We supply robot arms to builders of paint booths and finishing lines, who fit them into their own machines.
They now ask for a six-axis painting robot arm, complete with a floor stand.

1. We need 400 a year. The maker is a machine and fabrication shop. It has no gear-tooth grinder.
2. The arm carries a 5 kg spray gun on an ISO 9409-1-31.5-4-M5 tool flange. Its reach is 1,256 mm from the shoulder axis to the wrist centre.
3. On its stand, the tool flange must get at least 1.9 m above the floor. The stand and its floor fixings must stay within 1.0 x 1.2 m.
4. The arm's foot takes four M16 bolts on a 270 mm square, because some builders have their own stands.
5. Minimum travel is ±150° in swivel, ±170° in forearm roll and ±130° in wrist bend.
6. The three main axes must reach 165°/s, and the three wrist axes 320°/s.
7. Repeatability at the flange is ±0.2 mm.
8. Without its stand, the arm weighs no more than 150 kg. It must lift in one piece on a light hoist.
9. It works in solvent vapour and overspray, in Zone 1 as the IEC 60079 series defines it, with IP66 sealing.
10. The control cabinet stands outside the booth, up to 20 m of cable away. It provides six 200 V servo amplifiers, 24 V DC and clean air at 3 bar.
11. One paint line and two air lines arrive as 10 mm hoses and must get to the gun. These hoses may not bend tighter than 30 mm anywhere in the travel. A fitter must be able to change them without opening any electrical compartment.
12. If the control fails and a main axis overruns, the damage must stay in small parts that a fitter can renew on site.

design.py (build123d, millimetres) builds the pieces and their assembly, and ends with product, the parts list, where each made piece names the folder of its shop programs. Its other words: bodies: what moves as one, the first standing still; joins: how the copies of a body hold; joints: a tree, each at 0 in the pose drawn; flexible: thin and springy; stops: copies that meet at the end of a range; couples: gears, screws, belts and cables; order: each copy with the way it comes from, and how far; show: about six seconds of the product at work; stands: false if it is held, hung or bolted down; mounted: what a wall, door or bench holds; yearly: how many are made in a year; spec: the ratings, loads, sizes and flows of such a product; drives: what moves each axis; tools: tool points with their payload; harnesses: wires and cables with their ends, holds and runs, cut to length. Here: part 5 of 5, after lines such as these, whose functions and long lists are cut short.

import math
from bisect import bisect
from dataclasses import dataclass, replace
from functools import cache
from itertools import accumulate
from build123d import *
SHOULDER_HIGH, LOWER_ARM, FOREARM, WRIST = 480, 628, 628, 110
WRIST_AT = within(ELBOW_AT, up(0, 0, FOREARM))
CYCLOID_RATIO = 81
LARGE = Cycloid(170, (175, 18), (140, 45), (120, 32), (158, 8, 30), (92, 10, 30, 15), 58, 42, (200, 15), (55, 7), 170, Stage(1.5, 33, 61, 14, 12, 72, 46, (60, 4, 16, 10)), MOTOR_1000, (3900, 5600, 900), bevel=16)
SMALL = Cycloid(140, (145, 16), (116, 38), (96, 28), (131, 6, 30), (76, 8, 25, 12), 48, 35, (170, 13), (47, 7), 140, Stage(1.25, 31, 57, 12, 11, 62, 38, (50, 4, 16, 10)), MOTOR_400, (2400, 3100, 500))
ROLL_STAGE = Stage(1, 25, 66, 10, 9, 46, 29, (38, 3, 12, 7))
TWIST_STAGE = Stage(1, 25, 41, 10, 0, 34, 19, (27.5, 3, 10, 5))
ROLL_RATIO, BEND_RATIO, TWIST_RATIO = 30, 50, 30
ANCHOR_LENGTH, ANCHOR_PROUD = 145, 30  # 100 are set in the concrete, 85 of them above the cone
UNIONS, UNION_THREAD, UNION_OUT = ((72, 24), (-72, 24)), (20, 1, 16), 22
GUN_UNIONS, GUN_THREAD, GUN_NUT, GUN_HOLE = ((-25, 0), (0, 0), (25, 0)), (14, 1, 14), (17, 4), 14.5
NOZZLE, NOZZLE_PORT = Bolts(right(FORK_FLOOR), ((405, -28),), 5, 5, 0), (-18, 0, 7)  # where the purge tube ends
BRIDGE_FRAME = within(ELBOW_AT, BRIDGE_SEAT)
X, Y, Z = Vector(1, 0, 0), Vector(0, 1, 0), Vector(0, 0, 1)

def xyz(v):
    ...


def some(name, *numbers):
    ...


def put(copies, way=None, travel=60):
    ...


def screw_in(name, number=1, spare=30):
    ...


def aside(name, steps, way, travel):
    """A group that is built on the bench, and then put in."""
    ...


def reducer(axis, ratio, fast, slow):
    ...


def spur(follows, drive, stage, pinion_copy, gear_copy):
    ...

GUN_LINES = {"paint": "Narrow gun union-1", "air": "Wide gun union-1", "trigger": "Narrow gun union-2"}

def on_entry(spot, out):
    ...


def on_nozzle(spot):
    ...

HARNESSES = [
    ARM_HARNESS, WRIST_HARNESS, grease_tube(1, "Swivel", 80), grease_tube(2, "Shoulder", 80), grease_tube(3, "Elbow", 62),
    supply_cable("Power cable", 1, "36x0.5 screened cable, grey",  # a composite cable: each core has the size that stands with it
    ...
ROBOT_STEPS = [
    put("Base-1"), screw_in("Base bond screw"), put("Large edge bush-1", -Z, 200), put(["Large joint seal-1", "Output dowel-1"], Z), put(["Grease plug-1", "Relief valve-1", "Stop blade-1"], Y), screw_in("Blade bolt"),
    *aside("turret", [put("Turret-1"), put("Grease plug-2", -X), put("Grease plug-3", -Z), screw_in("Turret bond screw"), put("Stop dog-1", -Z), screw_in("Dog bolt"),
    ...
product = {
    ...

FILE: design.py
    "couples": [
        reducer("swivel", CYCLOID_RATIO, "Large reducer input-1", "Large reducer output-1"), spur("swivel rotor", "swivel input", LARGE.stage, "Large pinion-1", "Large centre gear-1"),
        reducer("shoulder", CYCLOID_RATIO, "Large reducer input-2", "Large reducer output-2"), spur("shoulder rotor", "shoulder input", LARGE.stage, "Large pinion-2", "Large centre gear-2"),
        reducer("elbow", CYCLOID_RATIO, "Elbow reducer input-1", "Elbow reducer output-1"), spur("elbow rotor", "elbow input", SMALL.stage, "Elbow pinion-1", "Elbow centre gear-1"),
        reducer("roll", ROLL_RATIO, "Roll wave generator-1", "Roll flexspline-1"), spur("roll rotor", "roll input", ROLL_STAGE, "Wrist pinion-1", "Roll centre gear-1"),
        reducer("bend", -BEND_RATIO, "Bend wave generator-1", "Bend flexspline-1"),
        {"follows": "bend rotor", "drive": "bend input", "between": ["Pulley-2", "Pulley-4"], "belt": "Toothed belt-2"},
        reducer("twist", TWIST_RATIO + 1, "Twist wave generator-1", "Twist circular spline-1"),  # the circular spline is the output
        spur("twist pinion shaft", "twist input", TWIST_STAGE, "Wrist pinion-2", "Twist centre gear-1"),
        {"follows": "twist cross shaft", "drive": "twist pinion shaft", "ratio": -1, "between": ["Driving mitre gear-1", "Driven mitre gear-1"]},
        # The cross shaft also goes round with the wrist, so the twist motor makes up one turn for each turn of the bend
        {"follows": "twist rotor", "drive": "twist cross shaft", "between": ["Pulley-1", "Pulley-3"], "belt": "Toothed belt-1"},
    ],
    # Motors give 3.18, 4.77, 1.27 and 0.318 N m up to 3,000 rpm and their rated power above that, three times as much at peak; cycloidal trains pass 80%,
    # strain wave trains 70%; the reducers limit the shoulder's rating and the peaks. Stretched out with 5 kg the shoulder holds 72% of the 571 N m that
    # its motor gives without end. Full speed is 4,620 rpm, with 162 V of back-EMF; lifting at full reach it takes 0.4 s, with 690 N m at the joint.
    "drives": [
        {"joint": "swivel", "by": ["Swivel motor-1", "Swivel rotor-1"], "rated": 350, "peak": 1040, "speed": 185, "brake": True},
        {"joint": "shoulder", "by": ["Shoulder motor-1", "Shoulder rotor-1"], "rated": 420, "peak": 1050, "speed": 185, "brake": True},
        {"joint": "elbow", "by": ["Elbow motor-1", "Elbow rotor-1"], "rated": 150, "peak": 450, "speed": 185, "brake": True},
        {"joint": "roll", "by": ["Wrist motor-1", "Wrist rotor-1"], "rated": 17.5, "peak": 50, "speed": 360, "brake": True},
        {"joint": "bend", "by": ["Wrist motor-3", "Wrist rotor-3"], "rated": 11, "peak": 33, "speed": 410, "brake": True},
        {"joint": "twist", "by": ["Wrist motor-2", "Wrist rotor-2"], "rated": 8.8, "peak": 16, "speed": 500, "brake": True, "with": "bend"},
    ],
    "tools": [{"on": "Tool flange-1", "at": xyz(WRIST_AT.origin + Y * WRIST), "payload_kg": 5}],
    # The pedestal is anchored first. With the shoulder at -10 and the elbow at -45 the robot hangs level from a spreader, by four hoist rings in its turret,
    # and is lowered onto the dowels; plugs then take the rings' place.
    "order": [
        put("Floor plate-1"), put(some("Floor anchor", 1, 2, 3, 4), Z, ANCHOR_LENGTH),
        *aside("pedestal", [put("Pedestal sole-1"), put(some("Pedestal leg", 1, 2, 3, 4), Z), put(some("Pedestal rail", 1, 2, 3, 4), Z, 300), put(some("Pedestal rail", 5, 6, 7, 8), Z, 100),
                            put("Pedestal top-1", Z), put(some("Foot dowel", 1, 2), Z)], Z, 60), screw_in("Pedestal bolt"),
        *aside("robot", ROBOT_STEPS, Z, 60),
        *({"put": some("Foot bolt", *pair), "path": [[0, 0, 60], [way, 0, 0]]} for pair, way in (((1, 4), 150), ((2, 3), -150))),
        put(some("Lifting plug", 1, 2), Y), put(some("Lifting plug", 3, 4), -Y),
        *aside("hose bracket", [put("Hose bracket-1"), {"put": list(GUN_LINES.values()), "path": [xyz(BRIDGE_FRAME.y_dir * -(GUN_THREAD[2] + 2)), [0, 0, 40]]},
                                put(some("Gun union nut", 1, 2, 3), BRIDGE_FRAME.y_dir)], Z, 60), screw_in("Hose bracket screw"),
        put("Clamp plate-1", -Y), screw_in("Clamp plate screw"), put("Guide plate-1", Z), put("Hose guide-1", Z), screw_in("Guide screw"),
        put("Hose clamp-1", -Y), put("Hose clamp-2", -Y), screw_in("Clamp screw"),
    ],
    "harnesses": HARNESSES,
    "show": [
        {"move": {"swivel": -40, "shoulder": 25, "elbow": 20, "roll": -80, "bend": 40}, "seconds": 1},
        {"move": {"swivel": 40, "roll": -100, "bend": -40, "twist": 90}, "seconds": 1.3},
        {"move": {"shoulder": 45, "elbow": 5, "roll": -120, "bend": -50}, "seconds": 0.6},
        {"move": {"swivel": -40, "roll": -60, "bend": 50, "twist": -90}, "seconds": 1.3},
        {"move": {"swivel": 0, "shoulder": 30, "elbow": 35, "roll": 75, "bend": -100, "twist": 180}, "seconds": 1.1},
        {"move": {"shoulder": 0, "elbow": 0, "roll": 0, "bend": 0, "twist": 0}, "seconds": 1},
    ],
    "stands": False,
    "mounted": ["Floor plate-1", *some("Floor anchor", 1, 2, 3, 4)],
    "spec": {"grams": 110000 + 161000,
             "ip": 66, "mates": [["Tool flange-1", "PCD 31.5"]], "loads": [{"on": "Tool flange-1", "newtons": 50, "way": [0, 0, -1], "at": xyz(WRIST_AT.origin + Y * WRIST)}],
             "flows": [{"of": "air", "bar": 0.3, "in": on_nozzle((0, 0, NOZZLE_PORT[2])), "out": on_entry(UNIONS[1], -UNION_THREAD[2] / 2), "bore": 2.5}]},  # the purge, back through the chambers
}
